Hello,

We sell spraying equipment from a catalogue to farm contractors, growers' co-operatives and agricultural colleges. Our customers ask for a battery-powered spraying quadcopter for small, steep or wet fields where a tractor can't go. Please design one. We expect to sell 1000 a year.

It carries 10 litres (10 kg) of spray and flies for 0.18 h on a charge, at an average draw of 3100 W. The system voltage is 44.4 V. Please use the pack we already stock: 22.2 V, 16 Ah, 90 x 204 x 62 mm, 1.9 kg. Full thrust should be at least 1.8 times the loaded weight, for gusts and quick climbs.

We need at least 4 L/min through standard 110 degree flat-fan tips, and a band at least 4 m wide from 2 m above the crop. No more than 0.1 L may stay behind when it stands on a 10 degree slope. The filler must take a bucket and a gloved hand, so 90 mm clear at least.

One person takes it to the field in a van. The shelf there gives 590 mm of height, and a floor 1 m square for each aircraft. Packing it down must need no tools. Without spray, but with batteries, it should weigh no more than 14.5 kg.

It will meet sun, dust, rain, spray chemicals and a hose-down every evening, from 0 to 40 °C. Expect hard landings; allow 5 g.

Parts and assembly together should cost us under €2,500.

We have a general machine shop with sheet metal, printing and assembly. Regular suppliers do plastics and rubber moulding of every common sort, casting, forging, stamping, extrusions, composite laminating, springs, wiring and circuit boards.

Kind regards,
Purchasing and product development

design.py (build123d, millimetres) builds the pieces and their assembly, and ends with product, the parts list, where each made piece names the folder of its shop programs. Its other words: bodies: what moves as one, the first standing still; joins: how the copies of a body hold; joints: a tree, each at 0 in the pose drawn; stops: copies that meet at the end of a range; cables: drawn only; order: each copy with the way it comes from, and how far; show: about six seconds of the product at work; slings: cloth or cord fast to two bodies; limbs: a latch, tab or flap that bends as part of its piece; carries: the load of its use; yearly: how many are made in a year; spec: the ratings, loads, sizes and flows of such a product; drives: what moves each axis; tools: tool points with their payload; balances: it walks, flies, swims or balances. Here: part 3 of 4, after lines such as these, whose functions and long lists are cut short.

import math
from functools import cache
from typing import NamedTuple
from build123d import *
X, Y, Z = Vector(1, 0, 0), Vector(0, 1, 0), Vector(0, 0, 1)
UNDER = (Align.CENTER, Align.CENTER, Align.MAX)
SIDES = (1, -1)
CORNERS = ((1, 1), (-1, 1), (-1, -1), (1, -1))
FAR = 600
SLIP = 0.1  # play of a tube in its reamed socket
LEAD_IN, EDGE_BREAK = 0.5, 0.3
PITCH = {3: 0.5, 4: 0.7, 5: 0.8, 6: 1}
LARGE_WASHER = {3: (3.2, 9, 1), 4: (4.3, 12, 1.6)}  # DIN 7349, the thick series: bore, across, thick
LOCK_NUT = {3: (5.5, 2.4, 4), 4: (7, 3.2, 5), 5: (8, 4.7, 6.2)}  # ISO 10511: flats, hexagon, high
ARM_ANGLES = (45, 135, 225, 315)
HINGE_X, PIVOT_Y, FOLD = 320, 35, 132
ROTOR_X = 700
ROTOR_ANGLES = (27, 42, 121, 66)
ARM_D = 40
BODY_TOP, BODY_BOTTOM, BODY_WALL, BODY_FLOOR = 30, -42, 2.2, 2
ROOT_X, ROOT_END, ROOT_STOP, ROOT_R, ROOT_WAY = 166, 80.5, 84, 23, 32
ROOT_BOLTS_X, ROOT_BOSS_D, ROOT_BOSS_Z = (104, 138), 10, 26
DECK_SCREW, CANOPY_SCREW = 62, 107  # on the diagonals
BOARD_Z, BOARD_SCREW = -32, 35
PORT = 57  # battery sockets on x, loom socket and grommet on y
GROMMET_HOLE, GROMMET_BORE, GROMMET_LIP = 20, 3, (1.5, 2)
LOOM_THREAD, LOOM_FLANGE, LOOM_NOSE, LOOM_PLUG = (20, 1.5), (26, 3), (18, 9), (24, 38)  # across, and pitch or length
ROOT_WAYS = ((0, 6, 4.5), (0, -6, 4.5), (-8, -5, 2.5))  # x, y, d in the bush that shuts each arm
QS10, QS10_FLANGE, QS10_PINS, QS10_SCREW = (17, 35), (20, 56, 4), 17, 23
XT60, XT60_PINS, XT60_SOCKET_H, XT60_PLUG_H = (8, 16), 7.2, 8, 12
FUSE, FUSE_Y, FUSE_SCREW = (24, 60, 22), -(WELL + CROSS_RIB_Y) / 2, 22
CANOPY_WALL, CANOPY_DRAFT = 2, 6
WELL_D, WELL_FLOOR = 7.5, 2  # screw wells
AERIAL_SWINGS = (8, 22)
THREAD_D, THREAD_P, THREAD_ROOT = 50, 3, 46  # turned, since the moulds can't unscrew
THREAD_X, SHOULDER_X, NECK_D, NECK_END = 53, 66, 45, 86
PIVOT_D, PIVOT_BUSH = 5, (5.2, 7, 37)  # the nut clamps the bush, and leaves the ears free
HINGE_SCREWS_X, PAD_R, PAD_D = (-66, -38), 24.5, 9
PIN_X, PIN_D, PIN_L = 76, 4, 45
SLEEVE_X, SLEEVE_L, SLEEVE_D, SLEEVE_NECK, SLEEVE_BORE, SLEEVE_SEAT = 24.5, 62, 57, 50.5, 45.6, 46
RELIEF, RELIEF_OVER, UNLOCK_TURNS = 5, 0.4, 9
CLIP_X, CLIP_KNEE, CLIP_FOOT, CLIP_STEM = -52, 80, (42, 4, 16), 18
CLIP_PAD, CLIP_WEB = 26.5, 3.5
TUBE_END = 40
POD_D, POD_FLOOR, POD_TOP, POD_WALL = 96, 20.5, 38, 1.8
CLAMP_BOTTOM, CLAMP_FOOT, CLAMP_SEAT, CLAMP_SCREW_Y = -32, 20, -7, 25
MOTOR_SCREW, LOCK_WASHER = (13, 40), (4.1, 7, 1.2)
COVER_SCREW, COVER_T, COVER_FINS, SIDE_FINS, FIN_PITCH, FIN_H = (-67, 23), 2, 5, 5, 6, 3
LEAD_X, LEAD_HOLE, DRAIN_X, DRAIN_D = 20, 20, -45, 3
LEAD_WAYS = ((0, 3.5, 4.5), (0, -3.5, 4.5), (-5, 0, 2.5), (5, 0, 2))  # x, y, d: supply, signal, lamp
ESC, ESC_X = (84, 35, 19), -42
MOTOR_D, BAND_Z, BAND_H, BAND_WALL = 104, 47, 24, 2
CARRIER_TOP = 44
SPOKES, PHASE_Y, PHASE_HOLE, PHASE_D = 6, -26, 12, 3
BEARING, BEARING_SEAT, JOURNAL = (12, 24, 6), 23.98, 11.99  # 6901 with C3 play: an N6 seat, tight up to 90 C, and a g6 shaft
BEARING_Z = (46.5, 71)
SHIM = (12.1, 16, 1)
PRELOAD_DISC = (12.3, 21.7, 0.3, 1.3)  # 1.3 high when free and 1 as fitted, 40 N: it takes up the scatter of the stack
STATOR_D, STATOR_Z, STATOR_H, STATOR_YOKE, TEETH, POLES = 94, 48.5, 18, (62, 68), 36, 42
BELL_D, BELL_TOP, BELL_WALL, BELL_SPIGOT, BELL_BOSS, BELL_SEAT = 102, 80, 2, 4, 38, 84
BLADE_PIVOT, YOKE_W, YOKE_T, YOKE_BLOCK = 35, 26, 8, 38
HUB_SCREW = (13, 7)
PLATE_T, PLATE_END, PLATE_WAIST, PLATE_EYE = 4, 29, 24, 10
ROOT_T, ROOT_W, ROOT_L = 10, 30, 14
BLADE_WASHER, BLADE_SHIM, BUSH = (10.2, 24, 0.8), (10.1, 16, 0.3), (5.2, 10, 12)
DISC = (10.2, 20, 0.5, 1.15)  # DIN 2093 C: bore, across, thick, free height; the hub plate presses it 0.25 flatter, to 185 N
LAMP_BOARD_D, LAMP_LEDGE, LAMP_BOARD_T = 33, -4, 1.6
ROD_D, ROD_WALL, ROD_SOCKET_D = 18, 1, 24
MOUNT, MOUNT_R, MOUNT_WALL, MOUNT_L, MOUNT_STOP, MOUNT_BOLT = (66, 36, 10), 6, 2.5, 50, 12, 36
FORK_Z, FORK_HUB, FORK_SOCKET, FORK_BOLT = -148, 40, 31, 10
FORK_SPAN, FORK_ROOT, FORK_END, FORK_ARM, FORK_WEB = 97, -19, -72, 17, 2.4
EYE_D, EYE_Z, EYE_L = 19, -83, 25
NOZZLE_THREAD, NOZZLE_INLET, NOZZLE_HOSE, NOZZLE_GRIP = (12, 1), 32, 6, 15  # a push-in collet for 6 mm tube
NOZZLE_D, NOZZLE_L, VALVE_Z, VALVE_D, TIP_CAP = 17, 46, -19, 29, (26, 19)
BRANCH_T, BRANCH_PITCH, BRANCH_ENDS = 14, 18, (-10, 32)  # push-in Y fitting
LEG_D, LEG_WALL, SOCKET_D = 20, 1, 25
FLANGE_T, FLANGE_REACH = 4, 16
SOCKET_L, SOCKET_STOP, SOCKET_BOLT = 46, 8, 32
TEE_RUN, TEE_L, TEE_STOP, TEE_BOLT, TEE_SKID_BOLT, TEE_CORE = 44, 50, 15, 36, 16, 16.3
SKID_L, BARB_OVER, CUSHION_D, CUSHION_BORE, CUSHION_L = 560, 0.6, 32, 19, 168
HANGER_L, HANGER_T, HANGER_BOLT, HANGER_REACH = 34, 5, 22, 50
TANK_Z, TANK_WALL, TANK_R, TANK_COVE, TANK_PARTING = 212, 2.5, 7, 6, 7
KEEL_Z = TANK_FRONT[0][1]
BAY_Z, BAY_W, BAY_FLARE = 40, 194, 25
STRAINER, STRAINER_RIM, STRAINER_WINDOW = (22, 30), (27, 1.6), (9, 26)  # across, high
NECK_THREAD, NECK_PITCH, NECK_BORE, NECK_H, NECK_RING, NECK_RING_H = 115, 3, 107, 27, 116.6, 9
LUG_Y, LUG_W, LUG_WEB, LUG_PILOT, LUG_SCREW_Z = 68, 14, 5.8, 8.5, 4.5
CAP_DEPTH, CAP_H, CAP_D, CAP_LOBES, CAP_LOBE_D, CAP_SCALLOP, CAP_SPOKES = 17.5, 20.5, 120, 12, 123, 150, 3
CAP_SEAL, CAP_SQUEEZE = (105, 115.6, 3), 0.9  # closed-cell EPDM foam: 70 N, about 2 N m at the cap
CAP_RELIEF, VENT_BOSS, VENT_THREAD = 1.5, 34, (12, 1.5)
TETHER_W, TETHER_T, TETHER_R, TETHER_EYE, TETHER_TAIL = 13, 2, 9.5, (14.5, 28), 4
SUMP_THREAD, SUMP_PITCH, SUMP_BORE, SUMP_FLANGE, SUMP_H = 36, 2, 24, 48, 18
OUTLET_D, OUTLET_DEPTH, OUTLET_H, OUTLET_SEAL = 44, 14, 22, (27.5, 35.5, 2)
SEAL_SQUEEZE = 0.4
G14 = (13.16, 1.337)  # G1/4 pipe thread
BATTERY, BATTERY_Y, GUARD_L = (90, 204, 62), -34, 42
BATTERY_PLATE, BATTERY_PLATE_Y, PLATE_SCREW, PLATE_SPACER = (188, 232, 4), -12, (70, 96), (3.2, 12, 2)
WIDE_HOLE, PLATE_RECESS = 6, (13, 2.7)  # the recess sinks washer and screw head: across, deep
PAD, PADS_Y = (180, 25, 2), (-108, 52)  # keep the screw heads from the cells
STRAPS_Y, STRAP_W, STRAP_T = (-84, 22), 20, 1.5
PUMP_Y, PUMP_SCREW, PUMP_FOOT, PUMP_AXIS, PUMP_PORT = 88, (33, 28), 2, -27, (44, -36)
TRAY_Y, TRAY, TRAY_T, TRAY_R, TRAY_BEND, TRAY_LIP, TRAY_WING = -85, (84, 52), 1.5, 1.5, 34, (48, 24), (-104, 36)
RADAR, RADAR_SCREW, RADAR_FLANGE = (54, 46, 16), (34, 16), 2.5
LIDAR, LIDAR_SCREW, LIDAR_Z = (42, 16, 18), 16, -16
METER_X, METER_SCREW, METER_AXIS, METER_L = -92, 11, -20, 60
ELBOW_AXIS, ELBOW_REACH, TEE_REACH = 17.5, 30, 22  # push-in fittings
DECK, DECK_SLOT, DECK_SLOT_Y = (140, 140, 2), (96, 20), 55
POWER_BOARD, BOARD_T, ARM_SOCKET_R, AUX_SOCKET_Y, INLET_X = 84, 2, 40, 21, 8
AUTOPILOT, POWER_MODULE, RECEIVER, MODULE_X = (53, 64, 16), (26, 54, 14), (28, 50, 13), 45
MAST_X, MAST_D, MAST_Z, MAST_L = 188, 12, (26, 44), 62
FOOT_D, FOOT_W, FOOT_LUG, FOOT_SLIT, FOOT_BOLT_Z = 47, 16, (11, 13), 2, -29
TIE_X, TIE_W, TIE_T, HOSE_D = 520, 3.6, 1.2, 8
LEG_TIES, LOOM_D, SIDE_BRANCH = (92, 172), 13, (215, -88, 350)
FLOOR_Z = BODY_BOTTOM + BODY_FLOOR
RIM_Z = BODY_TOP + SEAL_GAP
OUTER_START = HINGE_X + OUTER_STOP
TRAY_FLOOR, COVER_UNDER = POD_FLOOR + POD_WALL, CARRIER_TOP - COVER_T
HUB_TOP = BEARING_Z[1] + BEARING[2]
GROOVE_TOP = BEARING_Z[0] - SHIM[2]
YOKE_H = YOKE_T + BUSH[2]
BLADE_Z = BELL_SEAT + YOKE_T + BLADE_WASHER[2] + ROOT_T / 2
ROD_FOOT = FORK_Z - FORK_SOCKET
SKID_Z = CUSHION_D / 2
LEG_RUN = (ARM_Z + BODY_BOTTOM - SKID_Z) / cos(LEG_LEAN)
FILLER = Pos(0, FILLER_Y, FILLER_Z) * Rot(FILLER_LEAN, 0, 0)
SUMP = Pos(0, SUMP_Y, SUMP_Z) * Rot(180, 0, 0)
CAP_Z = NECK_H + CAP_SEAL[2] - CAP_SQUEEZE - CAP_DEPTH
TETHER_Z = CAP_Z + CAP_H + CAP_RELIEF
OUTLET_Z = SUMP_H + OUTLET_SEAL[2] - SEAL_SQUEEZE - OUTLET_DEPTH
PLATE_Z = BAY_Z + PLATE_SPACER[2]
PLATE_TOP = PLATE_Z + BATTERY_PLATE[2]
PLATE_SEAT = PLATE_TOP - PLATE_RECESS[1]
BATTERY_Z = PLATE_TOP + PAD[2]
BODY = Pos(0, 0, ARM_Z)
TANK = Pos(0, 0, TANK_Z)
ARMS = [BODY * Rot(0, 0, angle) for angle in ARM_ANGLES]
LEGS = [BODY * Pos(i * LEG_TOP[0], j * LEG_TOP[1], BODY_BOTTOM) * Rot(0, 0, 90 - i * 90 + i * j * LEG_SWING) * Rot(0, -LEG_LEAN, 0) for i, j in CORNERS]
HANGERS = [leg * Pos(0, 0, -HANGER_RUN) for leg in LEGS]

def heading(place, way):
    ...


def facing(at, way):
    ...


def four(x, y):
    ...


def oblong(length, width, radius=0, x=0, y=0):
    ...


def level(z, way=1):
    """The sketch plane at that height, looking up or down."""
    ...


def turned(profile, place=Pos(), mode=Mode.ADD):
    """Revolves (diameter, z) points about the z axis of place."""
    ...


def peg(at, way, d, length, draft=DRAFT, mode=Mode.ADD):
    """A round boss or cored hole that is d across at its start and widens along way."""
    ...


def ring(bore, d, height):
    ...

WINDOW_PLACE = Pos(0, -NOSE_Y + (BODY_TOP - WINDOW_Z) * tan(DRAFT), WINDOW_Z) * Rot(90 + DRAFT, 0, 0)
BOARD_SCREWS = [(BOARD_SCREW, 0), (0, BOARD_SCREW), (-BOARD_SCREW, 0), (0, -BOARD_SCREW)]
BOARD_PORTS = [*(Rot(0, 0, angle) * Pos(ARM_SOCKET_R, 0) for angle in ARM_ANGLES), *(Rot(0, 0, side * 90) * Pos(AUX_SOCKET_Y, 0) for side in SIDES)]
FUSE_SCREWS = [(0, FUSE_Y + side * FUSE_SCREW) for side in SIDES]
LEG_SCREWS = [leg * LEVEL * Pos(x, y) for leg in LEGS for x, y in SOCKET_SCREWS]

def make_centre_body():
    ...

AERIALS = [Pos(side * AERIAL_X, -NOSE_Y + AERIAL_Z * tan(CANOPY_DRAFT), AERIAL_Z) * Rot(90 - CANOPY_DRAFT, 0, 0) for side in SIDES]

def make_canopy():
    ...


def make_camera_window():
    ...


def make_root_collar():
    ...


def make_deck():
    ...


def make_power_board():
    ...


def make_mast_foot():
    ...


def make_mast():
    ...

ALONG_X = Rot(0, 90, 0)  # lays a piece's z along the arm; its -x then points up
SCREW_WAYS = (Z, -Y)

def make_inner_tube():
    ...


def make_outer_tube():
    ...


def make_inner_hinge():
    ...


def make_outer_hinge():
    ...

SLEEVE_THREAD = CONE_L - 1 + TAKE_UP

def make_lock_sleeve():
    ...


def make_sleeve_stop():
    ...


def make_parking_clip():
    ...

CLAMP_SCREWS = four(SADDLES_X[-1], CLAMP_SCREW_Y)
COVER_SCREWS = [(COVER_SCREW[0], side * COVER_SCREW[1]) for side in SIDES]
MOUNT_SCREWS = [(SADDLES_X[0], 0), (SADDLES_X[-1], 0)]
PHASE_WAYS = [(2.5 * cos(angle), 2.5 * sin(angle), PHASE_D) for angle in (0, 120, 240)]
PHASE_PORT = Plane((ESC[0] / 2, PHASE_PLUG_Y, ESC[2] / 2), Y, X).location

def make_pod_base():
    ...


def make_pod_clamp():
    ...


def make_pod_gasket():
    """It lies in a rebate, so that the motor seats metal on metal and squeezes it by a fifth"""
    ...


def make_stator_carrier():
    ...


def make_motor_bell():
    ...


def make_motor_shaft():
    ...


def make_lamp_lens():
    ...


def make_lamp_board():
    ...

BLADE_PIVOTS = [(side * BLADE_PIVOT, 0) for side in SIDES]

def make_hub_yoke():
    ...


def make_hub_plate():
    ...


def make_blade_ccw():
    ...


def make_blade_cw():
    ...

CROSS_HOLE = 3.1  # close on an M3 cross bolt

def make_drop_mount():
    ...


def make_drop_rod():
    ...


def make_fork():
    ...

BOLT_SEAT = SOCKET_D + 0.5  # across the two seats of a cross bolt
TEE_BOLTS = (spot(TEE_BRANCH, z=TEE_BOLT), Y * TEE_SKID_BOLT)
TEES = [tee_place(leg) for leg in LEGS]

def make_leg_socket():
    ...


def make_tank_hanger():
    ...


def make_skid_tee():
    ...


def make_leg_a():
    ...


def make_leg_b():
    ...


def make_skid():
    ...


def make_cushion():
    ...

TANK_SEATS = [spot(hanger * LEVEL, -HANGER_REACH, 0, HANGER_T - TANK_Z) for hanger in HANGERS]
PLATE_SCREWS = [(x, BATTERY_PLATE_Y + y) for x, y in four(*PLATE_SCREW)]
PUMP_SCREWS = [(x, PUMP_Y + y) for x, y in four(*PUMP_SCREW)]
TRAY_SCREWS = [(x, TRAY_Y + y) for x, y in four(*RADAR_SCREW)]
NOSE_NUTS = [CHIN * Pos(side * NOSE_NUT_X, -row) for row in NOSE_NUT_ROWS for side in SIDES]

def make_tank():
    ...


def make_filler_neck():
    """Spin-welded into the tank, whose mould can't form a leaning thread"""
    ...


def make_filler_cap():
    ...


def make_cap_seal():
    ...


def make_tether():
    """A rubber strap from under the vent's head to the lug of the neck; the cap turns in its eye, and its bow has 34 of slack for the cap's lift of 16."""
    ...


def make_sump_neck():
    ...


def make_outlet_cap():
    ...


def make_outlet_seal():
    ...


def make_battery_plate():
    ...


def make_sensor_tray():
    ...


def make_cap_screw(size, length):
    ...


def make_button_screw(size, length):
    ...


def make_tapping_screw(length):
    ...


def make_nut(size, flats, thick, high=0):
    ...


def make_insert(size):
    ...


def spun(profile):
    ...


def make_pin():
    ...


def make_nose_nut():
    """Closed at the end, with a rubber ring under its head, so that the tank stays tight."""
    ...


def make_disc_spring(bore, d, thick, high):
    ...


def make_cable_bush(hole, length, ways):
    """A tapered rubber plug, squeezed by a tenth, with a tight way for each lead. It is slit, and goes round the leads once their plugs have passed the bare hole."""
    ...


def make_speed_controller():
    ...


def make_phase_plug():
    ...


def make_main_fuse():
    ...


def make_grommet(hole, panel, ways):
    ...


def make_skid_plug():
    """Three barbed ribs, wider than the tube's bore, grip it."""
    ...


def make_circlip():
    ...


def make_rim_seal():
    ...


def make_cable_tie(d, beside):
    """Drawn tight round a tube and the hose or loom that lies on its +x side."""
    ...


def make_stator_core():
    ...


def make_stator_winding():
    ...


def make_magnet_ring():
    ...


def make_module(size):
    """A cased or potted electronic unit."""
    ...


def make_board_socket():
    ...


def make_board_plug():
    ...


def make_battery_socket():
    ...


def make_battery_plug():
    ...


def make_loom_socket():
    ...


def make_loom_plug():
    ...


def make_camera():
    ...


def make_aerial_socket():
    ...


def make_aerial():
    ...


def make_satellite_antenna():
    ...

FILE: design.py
def make_hose_branch():
    low, high = BRANCH_ENDS
    twins = [(0, side * BRANCH_PITCH / 2, low) for side in SIDES]
    with BuildPart() as branch:
        with BuildSketch(level(6)):
            SlotCenterToCenter(BRANCH_PITCH, BRANCH_T, rotation=90)
        extrude(amount=9)
        Cylinder(4, BRANCH_T, rotation=(0, 90, 0))
        for d, reach, mode in ((BRANCH_T - 1, 18, Mode.ADD), (6, 22, Mode.SUBTRACT)):
            peg((0, 0, high), -Z, d, reach, 0, mode)
            for at in twins:
                peg(at, Z, d, reach, 0, mode)
        with Locations((0, 0, 10.5)):
            Box(4, BRANCH_PITCH, 5, mode=Mode.SUBTRACT)
        Cylinder(CROSS_HOLE / 2, BRANCH_T, rotation=(0, 90, 0), mode=Mode.SUBTRACT)
    return branch.part


def make_nozzle_body():
    thread = NOZZLE_THREAD[0]
    with BuildPart() as body:
        turned([(0, NOZZLE_INLET), (thread - 2, NOZZLE_INLET), (thread - 2, NOZZLE_INLET - 1.5), (8, NOZZLE_INLET - 1.5), (8, NOZZLE_INLET - 3), (thread - 1.5, NOZZLE_INLET - 3), (thread - 1.5, EYE_L + 1),
                (thread, EYE_L), (thread, 0), (EYE_D, 0), (EYE_D, -4), (NOZZLE_D, -5), (NOZZLE_D, -NOZZLE_L), (0, -NOZZLE_L)])
        valve = facing((0, 0, VALVE_Z), Y)
        turned([(0, 0), (NOZZLE_D - 1, 0), (NOZZLE_D - 1, 8), (VALVE_D, 10), (VALVE_D, 22), (VALVE_D - 8, 24), (VALVE_D - 10, 29), (0, 29)], valve)
        with Locations(valve * Pos(0, 0, 16)), PolarLocations(VALVE_D / 2, 8):
            Box(3, 3, 11)
        Hole(2)
        peg((0, 0, -NOZZLE_L), Z, 11, 22, 0, Mode.SUBTRACT)
        peg((0, 0, NOZZLE_INLET), -Z, NOZZLE_HOSE, NOZZLE_GRIP, 0, Mode.SUBTRACT)
    return body.part


def make_nozzle_strainer():
    return spun([(8, -NOZZLE_L - 1), (NOZZLE_D, -NOZZLE_L - 1), (NOZZLE_D, -NOZZLE_L), (9, -NOZZLE_L), (9, 18 - NOZZLE_L), (8, 18 - NOZZLE_L)])


def make_nozzle_seal():
    return spun([(8, -NOZZLE_L - 3), (NOZZLE_D, -NOZZLE_L - 3), (NOZZLE_D, -NOZZLE_L - 1), (8, -NOZZLE_L - 1)])


def make_nozzle_tip():
    top = -NOZZLE_L - 3
    with BuildPart() as tip:
        turned([(5, top), (NOZZLE_D, top), (NOZZLE_D, top - 2), (11, top - 2), (11, top - 11), (8, top - 13), (0.9, top - 13), (0.9, top - 10), (5, top - 8)])
        with Locations((0, 0, top - 13)):
            Box(12, 1.2, 3, mode=Mode.SUBTRACT)
    return tip.part


def make_nozzle_cap():
    d, high = TIP_CAP
    seat, top = -NOZZLE_L - 5, 10 - NOZZLE_L
    with BuildPart() as cap:
        turned([(NOZZLE_D, top), (d - 2, top), (d, top - 2), (d, top - high + 3), (d - 5, top - high), (11, top - high), (11, seat), (NOZZLE_D, seat)])
        with Locations(*((0, side * (d / 2 + 1), top - high / 2) for side in SIDES)):
            Box(5, 7, high - 7)
    return cap.part


def make_vent():
    return spun([(3, -TETHER_T - 7), (VENT_THREAD[0], -TETHER_T - 7), (VENT_THREAD[0], 0), (TETHER_EYE[0] - 0.5, 0), (TETHER_EYE[0] - 0.5, TETHER_T + 0.3), (24, TETHER_T + 0.3), (24, 5), (22, 6), (1.5, 6), (1.5, 4), (3, 4)])


def make_suction_strainer():
    """A cage that stands in the sump, with its rim shut in between neck and outlet cap; its mesh is left out"""
    (d, high), (rim, thick), barrel = STRAINER, STRAINER_RIM, SUMP_BORE - 3 * SLIP
    with BuildPart() as cage:
        turned([(0, -high), (d, -high), (d, 0), (barrel, 1), (barrel, SUMP_H), (rim, SUMP_H), (rim, SUMP_H + thick), (d - 3, SUMP_H + thick), (d - 3, thick - high), (0, thick - high)])
        with Locations((0, 0, -1)), PolarLocations(0, 2, 0, 180):
            Box(2 * d, *STRAINER_WINDOW, align=UNDER, mode=Mode.SUBTRACT)
    return cage.part


def make_outlet_elbow():
    with BuildPart() as elbow:
        with BuildSketch():
            RegularPolygon(8, 6, major_radius=False)
        extrude(amount=5.5)
        Cylinder(G14[0] / 2, 7, align=UNDER)
        peg((0, 0, 5.5), Z, 22, ELBOW_AXIS + 6, 0)
        peg((0, 0, ELBOW_AXIS), X, 21, ELBOW_REACH, 0)
        peg((0, 0, ELBOW_AXIS + 5), -Z, 9, FAR, 0, Mode.SUBTRACT)
        peg((0, 0, ELBOW_AXIS), X, 8.4, FAR, 0, Mode.SUBTRACT)
    return elbow.part


PUMP_SHAFT = facing((0, 0, PUMP_AXIS), Y)


def make_pump():
    reach, port_y = PUMP_PORT
    with BuildPart() as pump:
        extrude(oblong(2 * PUMP_SCREW[0] + 12, 2 * PUMP_SCREW[1] + 12, 6), -PUMP_FOOT)
        extrude(oblong(52, 42, 6, 0, port_y), 2 * PUMP_AXIS + 2)
        extrude(oblong(30, 40), PUMP_AXIS)
        turned([(0, -16), (40, -16), (40, 14), (48, 18), (48, 58), (44, 62), (0, 62)], PUMP_SHAFT)
        turned([(0, -14), (24, -14), (24, 2), (8.1, 2), (8.1, 50), (34, 50), (34, 22), (44, 22), (44, 58), (0, 58)], PUMP_SHAFT, Mode.SUBTRACT)
        peg((-reach, port_y, PUMP_AXIS), X, 12, 2 * reach, 0)
        peg((-reach, port_y, PUMP_AXIS), X, 8, 2 * reach, 0, Mode.SUBTRACT)
        with Locations(*four(*PUMP_SCREW)):
            Hole(WIDE_HOLE / 2, PUMP_FOOT)
    return pump.part


def make_pump_rotor():
    with BuildPart() as rotor:
        turned([(0, -13), (8, -13), (8, 50.1), (35, 50.1), (35, 26), (42, 26), (42, 55), (0, 55)], PUMP_SHAFT)
        peg((1.5, -10, PUMP_AXIS), Y, 19, 11.9, 0)  # the eccentric that works the diaphragm
    return rotor.part


def make_flow_meter():
    with BuildPart() as meter:
        Cylinder(17, 30, align=UNDER)
        peg((0, -METER_L / 2, METER_AXIS), Y, 12, METER_L, 0)
        peg((0, -METER_L / 2, METER_AXIS), Y, 8, METER_L, 0, Mode.SUBTRACT)
        for side in SIDES:
            peg((0, side * METER_SCREW, 0), -Z, 3, 7, 0, Mode.SUBTRACT)
    return meter.part


def make_hose_tee():
    """Its stem, along -y, is pushed on the flow meter's outlet."""
    with BuildPart() as tee:
        Cylinder(9.5, 2 * TEE_REACH, rotation=(0, 90, 0))
        peg((0, 0, 0), -Y, 18, TEE_REACH, 0)
        Cylinder(4, 2 * TEE_REACH, rotation=(0, 90, 0), mode=Mode.SUBTRACT)
        peg((0, 0, 0), -Y, 7.5, TEE_REACH, 0, Mode.SUBTRACT)
        peg((0, -TEE_REACH / 2, 0), -Y, 12, TEE_REACH, 0, Mode.SUBTRACT)
    return tee.part


def make_radar():
    with BuildPart() as radar:
        extrude(oblong(2 * RADAR_SCREW[0] + 12, RADAR[1], 6), -RADAR_FLANGE)
        extrude(level(0, -1) * oblong(*RADAR[:2], 6), RADAR[2], taper=5)
        with Locations(*four(*RADAR_SCREW)):
            Hole(WIDE_HOLE / 2)
    return radar.part


def make_lidar():
    """Looks along z."""
    with BuildPart() as lidar:
        extrude(oblong(*LIDAR[:2], 4), LIDAR[2])
        for side in SIDES:
            peg((side * LIDAR_SCREW, 0, 0), Z, 3, 7, 0, Mode.SUBTRACT)
            peg((side * 8, 0, LIDAR[2]), -Z, 11, 1.5, 0, Mode.SUBTRACT)
    return lidar.part


def battery_section(y):
    return Plane.XZ.offset(-y) * oblong(BATTERY[0], BATTERY[2], 6, 0, BATTERY[2] / 2)


def make_battery():
    with BuildPart() as pack:
        extrude(battery_section(BATTERY[1] / 2), BATTERY[1] - GUARD_L)
    return pack.part


def make_battery_head():
    """The padded end of a pack, which holds its tabs, protection board and leads."""
    with BuildPart() as head:
        extrude(battery_section(GUARD_L - BATTERY[1] / 2), GUARD_L - 4)
        with BuildSketch(Plane.XZ.offset(BATTERY[1] / 2 - 4)):
            with Locations((0, BATTERY[2] / 2)):
                SlotOverall(BATTERY[0] - 6, BATTERY[2] - 8)
        extrude(amount=4, taper=30)
    return head.part


def make_battery_pad():
    with BuildPart() as pad:
        extrude(oblong(*PAD[:2], 3), PAD[2])
    return pad.part


def make_battery_strap():
    width, high = 2 * BATTERY[0], BATTERY[2] + BATTERY_Z - PLATE_Z
    with BuildPart() as strap:
        for grow, mode in ((STRAP_T, Mode.ADD), (0, Mode.SUBTRACT)):
            with BuildSketch(Plane.XZ) as loop:
                add(oblong(width + 2 * grow, high + 2 * grow, 0, 0, high / 2))
                fillet(loop.vertices().group_by(Axis.Y)[-1], 6 + grow)
            extrude(amount=STRAP_W / 2, both=True, mode=mode)
    return strap.part


# ---------------------------------------------------------------- where every copy stands

FLIP = Rot(180, 0, 0)


def on(frames, *places):
    return [frame * place for frame in frames for place in places]


def grid(points, z, turn=Pos()):
    return [Pos(x, y, z) * turn for x, y in points]


def seats(at, way, width):
    """The places of a cross bolt's head and of its nut."""
    return [facing(Vector(at) + way * side * width / 2, way * side) for side in SIDES]


HINGES = on(ARMS, Pos(HINGE_X, 0))
PODS = on(ARMS, Pos(ROTOR_X, 0))
ROTORS = [pod * Rot(0, 0, rotor - arm) for pod, rotor, arm in zip(PODS, ROTOR_ANGLES, ARM_ANGLES)]
BLADES = on(ROTORS, *(Rot(0, 0, turn) * Pos(BLADE_PIVOT, 0, BLADE_Z) for turn in (0, 180)))
LAMPS = on(PODS, Pos(TUBE_END, 0) * ALONG_X)
MOUNTS = on(PODS, Pos(0, 0, CLAMP_BOTTOM))
FORKS = on(PODS, Pos(0, 0, FORK_Z))
NOZZLES = on(FORKS, *(Rot(0, 0, turn) * Pos(0, FORK_SPAN, EYE_Z) for turn in (0, 180)))
CANOPY = BODY * Pos(0, 0, RIM_Z)
AERIAL_PLACES = [CANOPY * place * Rot(0, 0, swing) for place, swing in zip(AERIALS, AERIAL_SWINGS)]
MAST = ARMS[3] * Pos(MAST_X, 0)
BOARD_TOP = BODY * Pos(0, 0, BOARD_Z + BOARD_T)
DECK_TOP = BODY * Pos(0, 0, BODY_TOP + DECK[2])
INLETS = on([BODY], *grid([(PORT, 0), (-PORT, 0)], BODY_BOTTOM))
LOOM_PORT = BODY * Pos(0, PORT, BODY_BOTTOM) * FLIP
CAP = TANK * FILLER * Pos(0, 0, CAP_Z)
PUMP = TANK * Pos(0, PUMP_Y, KEEL_Z)
TRAY_UNDER = TANK * Pos(0, TRAY_Y, KEEL_Z - TRAY_T)
LIDAR_PLACE = TRAY_UNDER * Pos(0, -TRAY_BEND - TRAY_R - TRAY_T, LIDAR_Z + TRAY_T) * Rot(90, 0, 0)
METER = TRAY_UNDER * Pos(METER_X, 0)
PACKS = on([TANK], *grid([(side * BATTERY[0] / 2, BATTERY_Y) for side in SIDES], BATTERY_Z))
SKID_ENDS = [facing((tee.position.X, j * SKID_L / 2, SKID_Z), Y * j) for tee, (_, j) in zip(TEES, CORNERS)]
CROSSINGS = [*on(LEGS, *seats((0, 0, -SOCKET_BOLT), Y, SOCKET_D + 0.35)),
             *(hanger * seat for hanger, (i, j) in zip(HANGERS, CORNERS) for seat in seats((0, 0, HANGER_BOLT), Y * -i * j, SOCKET_D + 0.3)),
             *on(TEES, *seats(TEE_BOLTS[0], X, BOLT_SEAT)), *on(TEES, *seats(TEE_BOLTS[1], X, BOLT_SEAT))]
MOUNT_CROSSINGS = on(MOUNTS, *seats((0, 0, -MOUNT_BOLT), X, ROD_SOCKET_D + 0.35))

FORK_CROSSINGS = on(FORKS, *seats((-BRANCH_T / 2, 0, -FORK_BOLT), X, ROD_SOCKET_D + 1 + BRANCH_T))
MAST_CROSSING = on([MAST], *seats((0, 0, FOOT_BOLT_Z), -Y, FOOT_LUG[0]))
PIVOT_SEATS = on(HINGES, *seats((0, PIVOT_Y, 0), Z, PIVOT_BUSH[2]))

PLACES = {
    "Centre body": [BODY],
    "Insert M3": [*on([BODY], *grid(BOARD_SCREWS, BOARD_Z), *grid(four(DECK_SCREW, DECK_SCREW) + four(CANOPY_SCREW, CANOPY_SCREW), BODY_TOP)), *on([TANK], *grid(PLATE_SCREWS, BAY_Z))],
    "Insert M4": [*on(LEG_SCREWS, FLIP), *on([TANK], *grid(PUMP_SCREWS + TRAY_SCREWS, KEEL_Z, FLIP))],
    "Grommet": [BODY * Pos(0, -PORT, BODY_BOTTOM)],
    "Loom socket": [LOOM_PORT],
    "Loom nut": [LOOM_PORT * Pos(0, 0, -BODY_FLOOR) * FLIP],
    "Loom plug": [LOOM_PORT * Pos(0, 0, LOOM_FLANGE[1])],
    "Root bush": on(ARMS, Pos(ROOT_END - 0.5, 0) * ALONG_X * FLIP),
    "Battery socket": INLETS,
    "Inlet screw": on(INLETS, *grid([(0, QS10_SCREW), (0, -QS10_SCREW)], BODY_FLOOR)),
    "Main fuse": [BODY * Pos(0, FUSE_Y, FLOOR_Z)],
    "Fuse screw": on([BODY], *grid(FUSE_SCREWS, BODY_BOTTOM, FLIP)),
    "Power board": [BODY * Pos(0, 0, BOARD_Z)],
    "Board socket": on([BOARD_TOP], *BOARD_PORTS),
    "Board plug": on([BOARD_TOP * Pos(0, 0, XT60_SOCKET_H)], *BOARD_PORTS),
    "Board screw": on([BOARD_TOP], *grid(BOARD_SCREWS, 0)),
    "Camera window": [BODY * WINDOW_PLACE],
    "Camera": [BODY * WINDOW_PLACE],
    "Deck": [BODY * Pos(0, 0, BODY_TOP)],
    "Deck screw": on([DECK_TOP], *grid(four(DECK_SCREW, DECK_SCREW), 0)),
    "Autopilot": [DECK_TOP],
    "Power module": [DECK_TOP * Pos(MODULE_X, 0)],
    "Receiver": [DECK_TOP * Pos(-MODULE_X, 0)],
    "Rim seal": [BODY * Pos(0, 0, BODY_TOP)],
    "Canopy": [CANOPY],
    "Canopy screw": on([BODY], *grid(four(CANOPY_SCREW, CANOPY_SCREW), BODY_TOP + WELL_FLOOR)),
    "Aerial socket": AERIAL_PLACES,
    "Aerial": AERIAL_PLACES,
    "Aerial nut": on(on([CANOPY], *AERIALS), Pos(0, 0, -CANOPY_WALL) * FLIP),
    "Mast foot": [MAST],
    "Mast bolt": MAST_CROSSING[:1],
    "Mast nut": MAST_CROSSING[1:],
    "Mast": [MAST * Pos(0, 0, MAST_Z[0])],
    "Satellite antenna": [MAST * Pos(0, 0, MAST_Z[0] + MAST_L)],
    "Inner tube": on(ARMS, Pos(ROOT_STOP, 0) * ALONG_X),
    "Root bolt": on(ARMS, *(Pos(x, 0, ROOT_BOSS_Z) for x in ROOT_BOLTS_X)),
    "Root nut": on(ARMS, *(Pos(x, 0, -ROOT_BOSS_Z) * FLIP for x in ROOT_BOLTS_X)),
    "Root collar": on(ARMS, Pos(ROOT_X, 0) * ALONG_X),
    "Inner hinge": HINGES,
    "Hinge insert": on(HINGES, *(facing(X * x + way * PAD_R, way) for way in SCREW_WAYS for x in HINGE_SCREWS_X)),
    "Hinge screw": on(HINGES, *(facing(X * x + way * PAD_R, way) for way in SCREW_WAYS for x in HINGE_SCREWS_X)),
    "Parking clip": HINGES,
    "Clip insert": on(HINGES, *(facing((x, CLIP_PAD, 0), Y) for x in HINGE_SCREWS_X)),
    "Clip screw": on(HINGES, *(facing((x, CLIP_PAD + CLIP_FOOT[1], 0), Y) for x in HINGE_SCREWS_X)),
    "Pivot bush": on(HINGES, Pos(0, PIVOT_Y, -PIVOT_BUSH[2] / 2)),
    "Pivot washer": PIVOT_SEATS,
    "Pivot bolt": on(PIVOT_SEATS[::2], Pos(0, 0, 1)),
    "Pivot nut": on(PIVOT_SEATS[1::2], Pos(0, 0, 1)),
    "Outer hinge": HINGES,
    "Outer tube": on(ARMS, Pos(OUTER_START, 0) * ALONG_X),
    "Tube pin": on(HINGES, Pos(PIN_X, 0, -PIN_L / 2)),
    "Lock sleeve": on(HINGES, Pos(SLEEVE_X, 0) * ALONG_X),
    "Sleeve stop": on(HINGES, Pos(SLEEVE_X + SLEEVE_L + UNLOCK_TURNS * THREAD_P, 0) * ALONG_X),
    "Hose tie": on(ARMS, Pos(TIE_X, 0) * ALONG_X),
    "Pod base": PODS,
    "Pod clamp": PODS,
    "Clamp screw": on(PODS, *grid(CLAMP_SCREWS, CLAMP_SEAT, FLIP)),
    "Lead bush": on(PODS, Pos(LEAD_X, 0, TRAY_FLOOR)),
    "Phase grommet": on(PODS, Pos(0, PHASE_Y, COVER_UNDER)),
    "Speed controller": on(PODS, Pos(ESC_X, 0, TRAY_FLOOR)),
    "Phase plug": on(PODS, Pos(ESC_X, 0, TRAY_FLOOR) * PHASE_PORT),
    "Pod gasket": on(PODS, Pos(0, 0, POD_TOP)),
    "Cover screw": on(PODS, *grid(COVER_SCREWS, CARRIER_TOP)),
    "Stator carrier": PODS,
    "Motor washer": on(PODS, *grid(four(*MOTOR_SCREW), POD_FLOOR, FLIP)),
    "Motor screw": on(PODS, *grid(four(*MOTOR_SCREW), POD_FLOOR - LOCK_WASHER[2], FLIP)),
    "Stator core": on(PODS, Pos(0, 0, STATOR_Z)),
    "Stator winding": on(PODS, Pos(0, 0, STATOR_Z)),
    "Bearing outer ring": on(PODS, *(Pos(0, 0, z) for z in BEARING_Z)),
    "Bearing inner ring": on(ROTORS, *(Pos(0, 0, z) for z in BEARING_Z)),
    "Shim": on(ROTORS, Pos(0, 0, GROOVE_TOP)),
    "Preload spring": on(ROTORS, Pos(0, 0, HUB_TOP)),
    "Circlip": on(ROTORS, Pos(0, 0, GROOVE_TOP - 1)),
    "Motor shaft": ROTORS,
    "Motor bell": ROTORS,
    "Magnet ring": on(ROTORS, Pos(0, 0, BAND_Z)),
    "Hub yoke": on(ROTORS, Pos(0, 0, BELL_SEAT)),
    "Hub plate": on(ROTORS, Pos(0, 0, BELL_SEAT + YOKE_H)),
    "Hub screw": on(ROTORS, *grid(four(*HUB_SCREW), BELL_SEAT + YOKE_H + PLATE_T)),
    "Blade screw": on(ROTORS, *grid(BLADE_PIVOTS, BELL_SEAT + YOKE_H + PLATE_T)),
    "Blade bush": on(ROTORS, *grid(BLADE_PIVOTS, BELL_SEAT + YOKE_T)),
    "Blade washer": on(BLADES, Pos(0, 0, -ROOT_T / 2 - BLADE_WASHER[2])),
    "Blade shim": on(BLADES, Pos(0, 0, ROOT_T / 2)),
    "Disc spring": on(BLADES, Pos(0, 0, ROOT_T / 2 + BLADE_SHIM[2])),
    "Blade CCW": BLADES[0:2] + BLADES[4:6],
    "Blade CW": BLADES[2:4] + BLADES[6:8],
    "Lamp lens": LAMPS,
    "Lamp board": on(LAMPS, Pos(0, 0, LAMP_LEDGE - LAMP_BOARD_T)),
    "Drop mount": MOUNTS,
    "Mount screw": on(MOUNTS, *grid(MOUNT_SCREWS, -MOUNT[2], FLIP)),
    "Drop rod": on(PODS, Pos(0, 0, ROD_FOOT)),
    "Rod bolt": MOUNT_CROSSINGS[::2],
    "Rod nut": MOUNT_CROSSINGS[1::2],
    "Fork": FORKS,
    "Fork branch": on(FORKS, Pos(-(ROD_SOCKET_D + 1 + BRANCH_T) / 2, 0, -FORK_BOLT)),
    "Fork bolt": FORK_CROSSINGS[::2],
    "Fork nut": FORK_CROSSINGS[1::2],
    **dict.fromkeys(("Nozzle body", "Nozzle strainer", "Nozzle seal", "Nozzle tip", "Nozzle cap"), NOZZLES),
    "Leg socket": LEGS,
    "Socket screw": on(LEG_SCREWS, Pos(0, 0, -FLANGE_T) * FLIP),
    "Leg A": on(LEGS[::2], Pos(0, 0, TEE_STOP - LEG_RUN)),
    "Leg B": on(LEGS[1::2], Pos(0, 0, TEE_STOP - LEG_RUN)),
    "Leg tie": [leg * Pos(0, 0, -run) * Rot(0, 0, side * 90) for leg, side in zip(LEGS[2:], SIDES) for run in LEG_TIES],
    "Tank hanger": HANGERS,
    "Skid tee": TEES,
    "Skid": [Plane(end.position, heading(tee, X), -Y).location for end, tee in zip(SKID_ENDS[:2], TEES)],
    "Cross bolt": CROSSINGS[::2],
    "Cross nut": CROSSINGS[1::2],
    "Cushion": on(SKID_ENDS, Pos(0, 0, -CUSHION_L)),
    "Skid plug": SKID_ENDS,
    "Tank": [TANK],
    "Insert M5": [TANK * Pos(seat) * FLIP for seat in TANK_SEATS],
    "Tank screw": [TANK * Pos(seat - Z * HANGER_T) * FLIP for seat in TANK_SEATS],
    "Nose nut": on([TANK], *NOSE_NUTS),
    "Filler neck": [TANK * FILLER],
    "Filler cap": [CAP],
    "Cap seal": [CAP * Pos(0, 0, CAP_DEPTH - CAP_SEAL[2])],
    "Vent": [CAP * Pos(0, 0, CAP_H + CAP_RELIEF)],
    "Vent nut": [CAP * Pos(0, 0, CAP_DEPTH + LEAD_IN) * FLIP],
    "Tether": [TANK * FILLER * Pos(0, 0, TETHER_Z)],
    "Tether screw": [TANK * FILLER * facing((0, -LUG_Y - TETHER_T, LUG_SCREW_Z), -Y)],
    "Sump neck": [TANK * SUMP],
    "Suction strainer": [TANK * SUMP],
    "Outlet cap": [TANK * SUMP * Pos(0, 0, OUTLET_Z)],
    "Outlet seal": [TANK * SUMP * Pos(0, 0, SUMP_H - SEAL_SQUEEZE)],
    "Outlet elbow": [TANK * SUMP * Pos(0, 0, OUTLET_Z + OUTLET_H)],
    "Pump": [PUMP],
    "Pump rotor": [PUMP],
    "Pump washer": on([TANK], *grid(PUMP_SCREWS, KEEL_Z - PUMP_FOOT, FLIP)),
    "Pump screw": on([TANK], *grid(PUMP_SCREWS, KEEL_Z - PUMP_FOOT - LARGE_WASHER[4][2], FLIP)),
    "Sensor tray": [TRAY_UNDER * Pos(0, 0, TRAY_T)],
    "Radar": [TRAY_UNDER],
    "Tray washer": on([TRAY_UNDER], *grid(four(*RADAR_SCREW), -RADAR_FLANGE, FLIP)),
    "Tray screw": on([TRAY_UNDER], *grid(four(*RADAR_SCREW), -RADAR_FLANGE - LARGE_WASHER[4][2], FLIP)),
    "Lidar": [LIDAR_PLACE],
    "Flow meter": [METER],
    "Sensor screw": [*(LIDAR_PLACE * Pos(side * LIDAR_SCREW, 0, -TRAY_T) * FLIP for side in SIDES), *(METER * Pos(0, side * METER_SCREW, TRAY_T) for side in SIDES)],
    "Hose tee": [METER * Pos(0, (METER_L + TEE_REACH) / 2, METER_AXIS)],
    "Side branch": [Pos(side * SIDE_BRANCH[0], *SIDE_BRANCH[1:]) * Rot(0, -side * 15, 0) * FLIP for side in SIDES],
    "Plate spacer": on([TANK], *grid(PLATE_SCREWS, BAY_Z)),
    "Battery plate": [TANK * Pos(0, BATTERY_PLATE_Y, PLATE_Z)],
    "Plate washer": on([TANK], *grid(PLATE_SCREWS, PLATE_SEAT)),
    "Plate screw": on([TANK], *grid(PLATE_SCREWS, PLATE_SEAT + LARGE_WASHER[3][2])),
    "Battery pad": [TANK * Pos(0, y, PLATE_TOP) for y in PADS_Y],
    "Battery": PACKS,
    "Battery head": PACKS,
    "Battery strap": [TANK * Pos(0, y, PLATE_Z) for y in STRAPS_Y],
    "Battery plug": on(INLETS, Pos(0, 0, -QS10_FLANGE[2])),
}


def placed(name, piece):
    return [place * piece for place in PLACES[name]]


if __name__ == "__main__":
    assembly = Compound(children=[
        *placed("Centre body", make_centre_body()),  # Centre body
        *placed("Insert M3", make_insert(3)),  # Insert M3
        *placed("Insert M4", make_insert(4)),  # Insert M4
        *placed("Grommet", make_grommet(GROMMET_HOLE, BODY_FLOOR, [(0, 0, GROMMET_BORE)])),  # Grommet
        *placed("Loom socket", make_loom_socket()),  # Loom socket
        *placed("Loom nut", make_nut(LOOM_THREAD[0], 24, 4)),  # Loom nut
        *placed("Loom plug", make_loom_plug()),  # Loom plug
        *placed("Root bush", make_cable_bush(ROOT_WAY, 5, ROOT_WAYS)),  # Root bush
        *placed("Battery socket", make_battery_socket()),  # Battery socket
        *placed("Inlet screw", make_button_screw(3, 6)),  # Inlet screw
        *placed("Main fuse", make_main_fuse()),  # Main fuse
        *placed("Fuse screw", make_button_screw(3, 6)),  # Fuse screw
        *placed("Power board", make_power_board()),  # Power board
        *placed("Board socket", make_board_socket()),  # Board socket
        *placed("Board plug", make_board_plug()),  # Board plug
        *placed("Board screw", make_button_screw(3, 6)),  # Board screw
        *placed("Camera window", make_camera_window()),  # Camera window
        *placed("Camera", make_camera()),  # Camera
        *placed("Deck", make_deck()),  # Deck
        *placed("Deck screw", make_button_screw(3, 6)),  # Deck screw
        *placed("Autopilot", make_module(AUTOPILOT)),  # Autopilot
        *placed("Power module", make_module(POWER_MODULE)),  # Power module
        *placed("Receiver", make_module(RECEIVER)),  # Receiver
        *placed("Rim seal", make_rim_seal()),  # Rim seal
        *placed("Canopy", make_canopy()),  # Canopy
        *placed("Canopy screw", make_button_screw(3, 6)),  # Canopy screw
        *placed("Aerial socket", make_aerial_socket()),  # Aerial socket
        *placed("Aerial", make_aerial()),  # Aerial
        *placed("Aerial nut", make_nut(6, 8, 2)),  # Aerial nut
        *placed("Mast foot", make_mast_foot()),  # Mast foot
        *placed("Mast bolt", make_cap_screw(3, 16)),  # Mast bolt
        *placed("Mast nut", make_nut(3, *LOCK_NUT[3])),  # Mast nut
        *placed("Mast", make_mast()),  # Mast
        *placed("Satellite antenna", make_satellite_antenna()),  # Satellite antenna
        *placed("Inner tube", make_inner_tube()),  # Inner tube
        *placed("Root bolt", make_cap_screw(4, 60)),  # Root bolt
        *placed("Root nut", make_nut(4, *LOCK_NUT[4])),  # Root nut
        *placed("Root collar", make_root_collar()),  # Root collar
        *placed("Inner hinge", make_inner_hinge()),  # Inner hinge
        *placed("Hinge insert", make_insert(3)),  # Hinge insert
        *placed("Hinge screw", make_button_screw(3, 6)),  # Hinge screw
        *placed("Parking clip", make_parking_clip()),  # Parking clip
        *placed("Clip insert", make_insert(4)),  # Clip insert
        *placed("Clip screw", make_button_screw(4, 12)),  # Clip screw
        *placed("Pivot bush", ring(*PIVOT_BUSH)),  # Pivot bush
        *placed("Pivot washer", ring(5.3, 10, 1)),  # Pivot washer
        *placed("Pivot bolt", make_cap_screw(5, 50)),  # Pivot bolt
        *placed("Pivot nut", make_nut(5, *LOCK_NUT[5])),  # Pivot nut
        *placed("Outer hinge", make_outer_hinge()),  # Outer hinge
        *placed("Outer tube", make_outer_tube()),  # Outer tube
        *placed("Tube pin", make_pin()),  # Tube pin
        *placed("Lock sleeve", make_lock_sleeve()),  # Lock sleeve
        *placed("Sleeve stop", make_sleeve_stop()),  # Sleeve stop
        *placed("Hose tie", make_cable_tie(ARM_D, HOSE_D + 1)),  # Hose tie
        *placed("Pod base", make_pod_base()),  # Pod base
        *placed("Pod clamp", make_pod_clamp()),  # Pod clamp
        *placed("Clamp screw", make_cap_screw(4, 16)),  # Clamp screw
        *placed("Lead bush", make_cable_bush(LEAD_HOLE, 8, LEAD_WAYS)),  # Lead bush
        *placed("Phase grommet", make_grommet(PHASE_HOLE, COVER_T, PHASE_WAYS)),  # Phase grommet
        *placed("Speed controller", make_speed_controller()),  # Speed controller
        *placed("Phase plug", make_phase_plug()),  # Phase plug
        *placed("Pod gasket", make_pod_gasket()),  # Pod gasket
        *placed("Cover screw", make_button_screw(3, 12)),  # Cover screw
        *placed("Stator carrier", make_stator_carrier()),  # Stator carrier
        *placed("Motor washer", ring(*LOCK_WASHER)),  # Motor washer
        *placed("Motor screw", make_cap_screw(4, 25)),  # Motor screw
        *placed("Stator core", make_stator_core()),  # Stator core
        *placed("Stator winding", make_stator_winding()),  # Stator winding
        *placed("Bearing outer ring", ring(16.4, *BEARING[1:])),  # Bearing outer ring
        *placed("Bearing inner ring", ring(BEARING[0], 15.8, BEARING[2])),  # Bearing inner ring
        *placed("Shim", ring(*SHIM)),  # Shim
        *placed("Preload spring", make_disc_spring(*PRELOAD_DISC)),  # Preload spring
        *placed("Circlip", make_circlip()),  # Circlip
        *placed("Motor shaft", make_motor_shaft()),  # Motor shaft
        *placed("Motor bell", make_motor_bell()),  # Motor bell
        *placed("Magnet ring", make_magnet_ring()),  # Magnet ring
        *placed("Hub yoke", make_hub_yoke()),  # Hub yoke
        *placed("Hub plate", make_hub_plate()),  # Hub plate
        *placed("Hub screw", make_button_screw(3, 30)),  # Hub screw
        *placed("Blade screw", make_button_screw(5, 25)),  # Blade screw
        *placed("Blade bush", ring(*BUSH)),  # Blade bush
        *placed("Blade washer", ring(*BLADE_WASHER)),  # Blade washer
        *placed("Blade shim", ring(*BLADE_SHIM)),  # Blade shim
        *placed("Disc spring", make_disc_spring(*DISC)),  # Disc spring
        *placed("Blade CCW", make_blade_ccw()),  # Blade CCW
        *placed("Blade CW", make_blade_cw()),  # Blade CW
        *placed("Lamp lens", make_lamp_lens()),  # Lamp lens
        *placed("Lamp board", make_lamp_board()),  # Lamp board
        *placed("Drop mount", make_drop_mount()),  # Drop mount
        *placed("Mount screw", make_cap_screw(4, 20)),  # Mount screw
        *placed("Drop rod", make_drop_rod()),  # Drop rod
        *placed("Rod bolt", make_cap_screw(3, 30)),  # Rod bolt
        *placed("Rod nut", make_nut(3, *LOCK_NUT[3])),  # Rod nut
        *placed("Fork", make_fork()),  # Fork
        *placed("Fork branch", make_hose_branch()),  # Fork branch
        *placed("Fork bolt", make_cap_screw(3, 45)),  # Fork bolt
        *placed("Fork nut", make_nut(3, *LOCK_NUT[3])),  # Fork nut
        *placed("Nozzle body", make_nozzle_body()),  # Nozzle body
        *placed("Nozzle strainer", make_nozzle_strainer()),  # Nozzle strainer
        *placed("Nozzle seal", make_nozzle_seal()),  # Nozzle seal
        *placed("Nozzle tip", make_nozzle_tip()),  # Nozzle tip
        *placed("Nozzle cap", make_nozzle_cap()),  # Nozzle cap
        *placed("Leg socket", make_leg_socket()),  # Leg socket
        *placed("Socket screw", make_cap_screw(4, 10)),  # Socket screw
        *placed("Leg A", make_leg_a()),  # Leg A
        *placed("Leg B", make_leg_b()),  # Leg B
        *placed("Leg tie", make_cable_tie(LEG_D, LOOM_D)),  # Leg tie
        *placed("Tank hanger", make_tank_hanger()),  # Tank hanger
        *placed("Skid tee", make_skid_tee()),  # Skid tee
        *placed("Skid", make_skid()),  # Skid
        *placed("Cross bolt", make_cap_screw(3, 30)),  # Cross bolt
        *placed("Cross nut", make_nut(3, *LOCK_NUT[3])),  # Cross nut
        *placed("Cushion", make_cushion()),  # Cushion
        *placed("Skid plug", make_skid_plug()),  # Skid plug
        *placed("Tank", make_tank()),  # Tank
        *placed("Insert M5", make_insert(5)),  # Insert M5
        *placed("Tank screw", make_cap_screw(5, 12)),  # Tank screw
        *placed("Nose nut", make_nose_nut()),  # Nose nut
        *placed("Filler neck", make_filler_neck()),  # Filler neck
        *placed("Filler cap", make_filler_cap()),  # Filler cap
        *placed("Cap seal", make_cap_seal()),  # Cap seal
        *placed("Vent", make_vent()),  # Vent
        *placed("Vent nut", make_nut(VENT_THREAD[0], 17, 5)),  # Vent nut
        *placed("Tether", make_tether()),  # Tether
        *placed("Tether screw", make_tapping_screw(9.5)),  # Tether screw
        *placed("Sump neck", make_sump_neck()),  # Sump neck
        *placed("Suction strainer", make_suction_strainer()),  # Suction strainer
        *placed("Outlet cap", make_outlet_cap()),  # Outlet cap
        *placed("Outlet seal", make_outlet_seal()),  # Outlet seal
        *placed("Outlet elbow", make_outlet_elbow()),  # Outlet elbow
        *placed("Pump", make_pump()),  # Pump
        *placed("Pump rotor", make_pump_rotor()),  # Pump rotor
        *placed("Pump washer", ring(*LARGE_WASHER[4])),  # Pump washer
        *placed("Pump screw", make_cap_screw(4, 10)),  # Pump screw
        *placed("Sensor tray", make_sensor_tray()),  # Sensor tray
        *placed("Radar", make_radar()),  # Radar
        *placed("Tray washer", ring(*LARGE_WASHER[4])),  # Tray washer
        *placed("Tray screw", make_cap_screw(4, 12)),  # Tray screw
        *placed("Lidar", make_lidar()),  # Lidar
        *placed("Flow meter", make_flow_meter()),  # Flow meter
        *placed("Sensor screw", make_button_screw(3, 6)),  # Sensor screw
        *placed("Hose tee", make_hose_tee()),  # Hose tee
        *placed("Side branch", make_hose_branch()),  # Side branch
        *placed("Plate spacer", ring(*PLATE_SPACER)),  # Plate spacer
        *placed("Battery plate", make_battery_plate()),  # Battery plate
        *placed("Plate washer", ring(*LARGE_WASHER[3])),  # Plate washer
        *placed("Plate screw", make_button_screw(3, 10)),  # Plate screw
        *placed("Battery pad", make_battery_pad()),  # Battery pad
        *placed("Battery", make_battery()),  # Battery
        *placed("Battery head", make_battery_head()),  # Battery head
        *placed("Battery strap", make_battery_strap()),  # Battery strap
        *placed("Battery plug", make_battery_plug()),  # Battery plug
    ])


# ---------------------------------------------------------------- pieces

NYLON = "PA6-GF30"
LAMINATE = "phenolic laminate"
ALUMINIUM, DIE_ALLOY = "aluminium 6061-T6", "aluminium A380"
BLACK, CARBON, GRAPHITE, RUBBER = "black plastic", "black anodised", "#53565c plastic", "black rubber"
SILVER, BRIGHT, STAINLESS = "#b9bab6 paint", "aluminium", "stainless steel"
IVORY, GREEN, YELLOW = "#ebe6d6 plastic", "#0f9460 plastic", "yellow plastic"
MOTOR_UNIT = "frameless brushless outrunner motor 9418, 100 KV, 44 V, 2.8 N m, 5 N m peak"
PUMP_UNIT = "brushless diaphragm pump with motor and driver, 44 V 60 W, 5 l/min, 3.5 bar"
NOZZLE_UNIT = "spray nozzle with anti-drip valve, 80-mesh strainer, bayonet cap, 110-015 fan tip and 6 mm push-in inlet"
BATTERY_UNIT = "lithium polymer battery pack 6S 22.2 V 16000 mAh, with protection board and thermistor"
AERIAL_UNIT = "whip aerial 2.4 GHz with bulkhead elbow"
WASHER_UNIT = "thick washer DIN7349 M4, 12 x 1.6, stainless"


def made(folder, material, finish, **more):
    return {"folder": folder, "material": material, "finish": finish, **more}


def unit(name, material, finish, grams, **more):
    return {"bought": name, "material": material, "finish": finish, "grams": grams, **more}


def standard(name):
    return {"bought": name, "material": "stainless steel A2", "finish": STAINLESS}


def thread(male, d, pitch, start, end):
    return {"male": male, "d": d, "pitch": pitch, "from": start, "to": end}


PIECES = {
    "Centre body": made("centre_body", NYLON, BLACK),
    "Power board": made("power_board", "FR4", "green"),
    "Camera window": made("camera_window", "PC", "#c9cdd0 plastic"),
    "Deck": made("deck", LAMINATE, BLACK),
    "Canopy": made("canopy", "ASA", "#e8202c plastic"),
    "Mast foot": made("mast_foot", NYLON, BLACK),
    "Mast": made("mast", ALUMINIUM, CARBON),
    "Inner tube": made("inner_tube", ALUMINIUM, CARBON),
    "Root collar": made("root_collar", "rubber EPDM", RUBBER),
    "Inner hinge": made("inner_hinge", NYLON, BLACK),
    "Parking clip": made("parking_clip", NYLON, BLACK),
    "Outer hinge": made("outer_hinge", NYLON, BLACK, threads=[thread(True, THREAD_D, THREAD_P, X * SHOULDER_X, X * THREAD_X)]),
    "Outer tube": made("outer_tube", ALUMINIUM, CARBON),
    "Lock sleeve": made("lock_sleeve", NYLON, BLACK, threads=[thread(False, THREAD_D, THREAD_P, Z * SLEEVE_THREAD, Z * (SLEEVE_SEAT - RELIEF))]),
    "Sleeve stop": made("sleeve_stop", "rubber EPDM", RUBBER),
    "Pod base": made("pod_base", DIE_ALLOY, SILVER),
    "Pod clamp": made("pod_clamp", DIE_ALLOY, SILVER),
    "Pod gasket": made("pod_gasket", "rubber EPDM", RUBBER),
    "Stator carrier": made("stator_carrier", DIE_ALLOY, SILVER),
    "Motor shaft": made("motor_shaft", "stainless steel 303", STAINLESS),
    "Motor bell": made("motor_bell", DIE_ALLOY, SILVER),
    "Hub yoke": made("hub_yoke", ALUMINIUM, BRIGHT),
    "Hub plate": made("hub_plate", ALUMINIUM, BRIGHT),
    "Blade CCW": made("blade_ccw", NYLON, GRAPHITE),
    "Blade CW": made("blade_cw", NYLON, GRAPHITE),
    "Lamp lens": made("lamp_lens", "PC", "#a8e6b4 plastic"),
    "Lamp board": made("lamp_board", "FR4", "white"),
    "Drop mount": made("drop_mount", NYLON, BLACK),
    "Drop rod": made("drop_rod", ALUMINIUM, CARBON),
    "Fork": made("fork", NYLON, BLACK),
    "Leg socket": made("leg_socket", NYLON, BLACK),
    "Leg A": made("leg_a", ALUMINIUM, CARBON),
    "Leg B": made("leg_b", ALUMINIUM, CARBON),
    "Tank hanger": made("tank_hanger", NYLON, BLACK),
    "Skid tee": made("skid_tee", NYLON, BLACK),
    "Skid": made("skid", ALUMINIUM, CARBON),
    "Cushion": made("cushion", "foam", "#38383c rubber"),
    "Tank": made("tank", "HDPE", IVORY),
    "Filler neck": made("filler_neck", "HDPE", BLACK, threads=[thread(True, NECK_THREAD, NECK_PITCH, Z * NECK_H, Z * (NECK_RING_H + RELIEF))]),
    "Filler cap": made("filler_cap", "PP", "#303034 plastic", threads=[thread(False, NECK_THREAD, NECK_PITCH, Z * 0, Z * (CAP_DEPTH - RELIEF))]),
    "Cap seal": made("cap_seal", "foam", RUBBER),
    "Tether": made("tether", "rubber EPDM", RUBBER),
    "Sump neck": made("sump_neck", "HDPE", IVORY, threads=[thread(True, SUMP_THREAD, SUMP_PITCH, Z * SUMP_H, Z * (TANK_WALL + RELIEF))]),
    "Outlet cap": made("outlet_cap", "acetal (POM)", IVORY, threads=[thread(False, SUMP_THREAD, SUMP_PITCH, Z * 0, Z * (OUTLET_DEPTH - RELIEF))]),
    "Outlet seal": made("outlet_seal", "rubber FKM", RUBBER),
    "Sensor tray": made("sensor_tray", "aluminium 5052-H32", CARBON),
    "Battery plate": made("battery_plate", LAMINATE, BLACK),
    "Insert M3": {"bought": "INSERT M3x4"},
    "Insert M4": {"bought": "INSERT M4x6"},
    "Grommet": unit("slit rubber sealing grommet for a 20 mm hole, one 3 mm lead, 2 mm panel", "rubber", RUBBER, 2.6, flexible=True),
    "Loom socket": unit("keyed panel socket, 12 poles, 5 A, IP67, M20 x 1.5 with gasket", "PA66 and brass", BLACK, 9, threads=[thread(True, *LOOM_THREAD, Z * 0, Z * -10), thread(True, LOOM_NOSE[0], 1, Z * LOOM_FLANGE[1], Z * (LOOM_FLANGE[1] + LOOM_NOSE[1]))]),
    "Loom nut": unit("gland lock nut M20x1.5, hexagon 24, 4 thick, PA6", "PA6", BLACK, 1, threads=[thread(False, *LOOM_THREAD, Z * 0, Z * 4)]),
    "Loom plug": unit("keyed cable plug with screw ring, 12 poles, 5 A, IP67", "PA66 and brass", BLACK, 15, threads=[thread(False, LOOM_NOSE[0], 1, Z * 0, Z * LOOM_NOSE[1])]),
    "Root bush": unit("slit rubber sealing bush for a 32 mm hole, three leads", "rubber", RUBBER, 6),

    "Battery socket": unit("QS10 panel socket with gasket, 180 A, 350 A peak", "PA66 and copper", BLACK, 30, threads=[thread(False, 3, PITCH[3], (0, y, 0), (0, y, -QS10_FLANGE[2])) for y in (QS10_SCREW, -QS10_SCREW)]),
    "Inlet screw": standard("ISO7380 M3x6"),
    "Main fuse": unit("slow bolt-down fuse 150 A 58 V in a covered holder", "PA66 and copper", BLACK, 35, threads=[thread(False, 3, PITCH[3], (0, y, 0), (0, y, 6)) for y in (FUSE_SCREW, -FUSE_SCREW)]),
    "Fuse screw": standard("ISO7380 M3x6"),
    "Board socket": unit("XT60 board socket, 60 A", "PA66 and brass", YELLOW, 3.5),
    "Board plug": unit("XT60 plug, 60 A", "PA66 and brass", YELLOW, 4),
    "Board screw": standard("ISO7380 M3x6"),
    "Camera": unit("FPV camera 19 mm, 5 V 1 W", "ABS", BLACK, 10),
    "Deck screw": standard("ISO7380 M3x6"),
    "Autopilot": unit("flight controller with inertial sensors and barometer, 5 V 3 W", "aluminium", "dark grey paint", 75),
    "Power module": unit("power module 12S to 5 V 5 A, with voltage sensing", "aluminium", "dark grey paint", 35),
    "Receiver": unit("radio and video receiver 2.4 GHz, 5 V 2 W", "ABS", BLACK, 18),
    "Rim seal": unit("self-adhesive silicone foam strip 2 x 2", "foam", RUBBER, 2),
    "Canopy screw": standard("ISO7380 M3x6"),
    "Aerial socket": unit(AERIAL_UNIT, "brass", "nickel", 4, threads=[thread(True, 6, 0.75, Z * 0, Z * -9)]),
    "Aerial": unit(AERIAL_UNIT, "ABS", BLACK, 6),
    "Aerial nut": unit("thin panel nut M6x0.75, hexagon 8, 2 thick, brass", "brass", "nickel", 0.5, threads=[thread(False, 6, 0.75, Z * 0, Z * 2)]),
    "Mast bolt": standard("ISO4762 M3x16"),
    "Mast nut": standard("ISO10511 M3"),
    "Satellite antenna": unit("GNSS antenna with compass, 5 V 0.5 W", "ABS", BLACK, 35),
    "Root bolt": standard("ISO4762 M4x60"),
    "Root nut": standard("ISO10511 M4"),
    "Hinge insert": {"bought": "INSERT M3x4"},
    "Hinge screw": standard("ISO7380 M3x6"),
    "Clip insert": {"bought": "INSERT M4x6"},
    "Clip screw": standard("ISO7380 M4x12"),
    "Pivot bush": unit("spacer sleeve 5.2 x 7 x 37, stainless", "stainless steel", STAINLESS, 5),
    "Pivot washer": standard("ISO7089 M5"),
    "Pivot bolt": standard("ISO4762 M5x50"),
    "Pivot nut": standard("ISO7040 M5"),
    "Tube pin": standard("ISO2338 4x45"),
    "Hose tie": unit("cable tie 3.6 x 200, nylon, 180 N", "pa66", BLACK, 1, flexible=True),
    "Clamp screw": standard("ISO4762 M4x16"),
    "Lead bush": unit("slit rubber sealing bush for a 20 mm hole, four leads", "rubber", RUBBER, 3.5),
    "Phase grommet": unit("rubber sealing grommet for a 12 mm hole, three leads, 2 mm panel", "rubber", RUBBER, 1, flexible=True),
    "Speed controller": unit("potted sensorless speed controller 12S 80 A, with MT60 socket and 5 V lamp output", "epoxy and aluminium", BLACK, 85),
    "Phase plug": unit("MT60 three-pole plug, 60 A", "PA66 and brass", YELLOW, 4),
    "Cover screw": standard("ISO7380 M3x12"),
    "Motor washer": unit("spring lock washer M4, DIN 7980, square section, 4.1 x 7 x 1.2", "stainless steel", STAINLESS, 0.2),
    "Motor screw": standard("ISO4762 M4x25"),
    "Stator core": unit(MOTOR_UNIT, "laminated silicon steel", "steel", 214),
    "Stator winding": unit(MOTOR_UNIT, "copper, potted", "copper", 114),
    "Bearing outer ring": {"bought": "BEARING 6901"},
    "Bearing inner ring": {"bought": "BEARING 6901"},
    "Shim": unit("shim ring 12 x 16 x 1, stainless", "stainless steel", STAINLESS, 0.7),
    "Preload spring": unit("bearing preload disc spring 21.7 x 12.3 x 0.3, 40 N", "stainless spring steel", STAINLESS, 0.6, flexible=True),
    "Circlip": unit("shaft circlip DIN 471 12 x 1, groove 11.5 x 1.1, stainless", "stainless spring steel", STAINLESS, 0.5),
    "Magnet ring": unit(MOTOR_UNIT, "steel ring with neodymium magnets", "black paint", 193),
    "Hub screw": standard("ISO7380 M3x30"),
    "Blade screw": standard("ISO7380 M5x25"),
    "Blade bush": unit("spacer sleeve 5.2 x 10 x 12, stainless", "stainless steel", STAINLESS, 5.4),
    "Blade washer": unit("ptfe washer 10.2 x 24 x 0.8", "PTFE", "white plastic", 0.7),
    "Blade shim": unit("shim ring DIN 988 10 x 16 x 0.3, stainless", "stainless steel", STAINLESS, 0.25),
    "Disc spring": unit("disc spring DIN 2093 C, 20 x 10.2 x 0.5, 254 N", "stainless spring steel", STAINLESS, 0.9, flexible=True),
    "Mount screw": standard("ISO4762 M4x20"),
    "Rod bolt": standard("ISO4762 M3x30"),
    "Rod nut": standard("ISO10511 M3"),
    "Fork branch": unit("push-in Y fitting, 8 mm tube to two 6 mm, 10 bar", "acetal", BLACK, 10),
    "Fork bolt": standard("ISO4762 M3x45"),
    "Fork nut": standard("ISO10511 M3"),
    "Nozzle body": unit(NOZZLE_UNIT, "acetal", BLACK, 17, threads=[thread(True, *NOZZLE_THREAD, Z * 0, Z * EYE_L)]),
    "Nozzle strainer": unit(NOZZLE_UNIT, "stainless steel 316", STAINLESS, 1),
    "Nozzle seal": unit(NOZZLE_UNIT, "rubber FKM", RUBBER, 0.4),
    "Nozzle tip": unit(NOZZLE_UNIT, "acetal", GREEN, 1.5),
    "Nozzle cap": unit(NOZZLE_UNIT, "acetal", GREEN, 5),
    "Socket screw": standard("ISO4762 M4x10"),
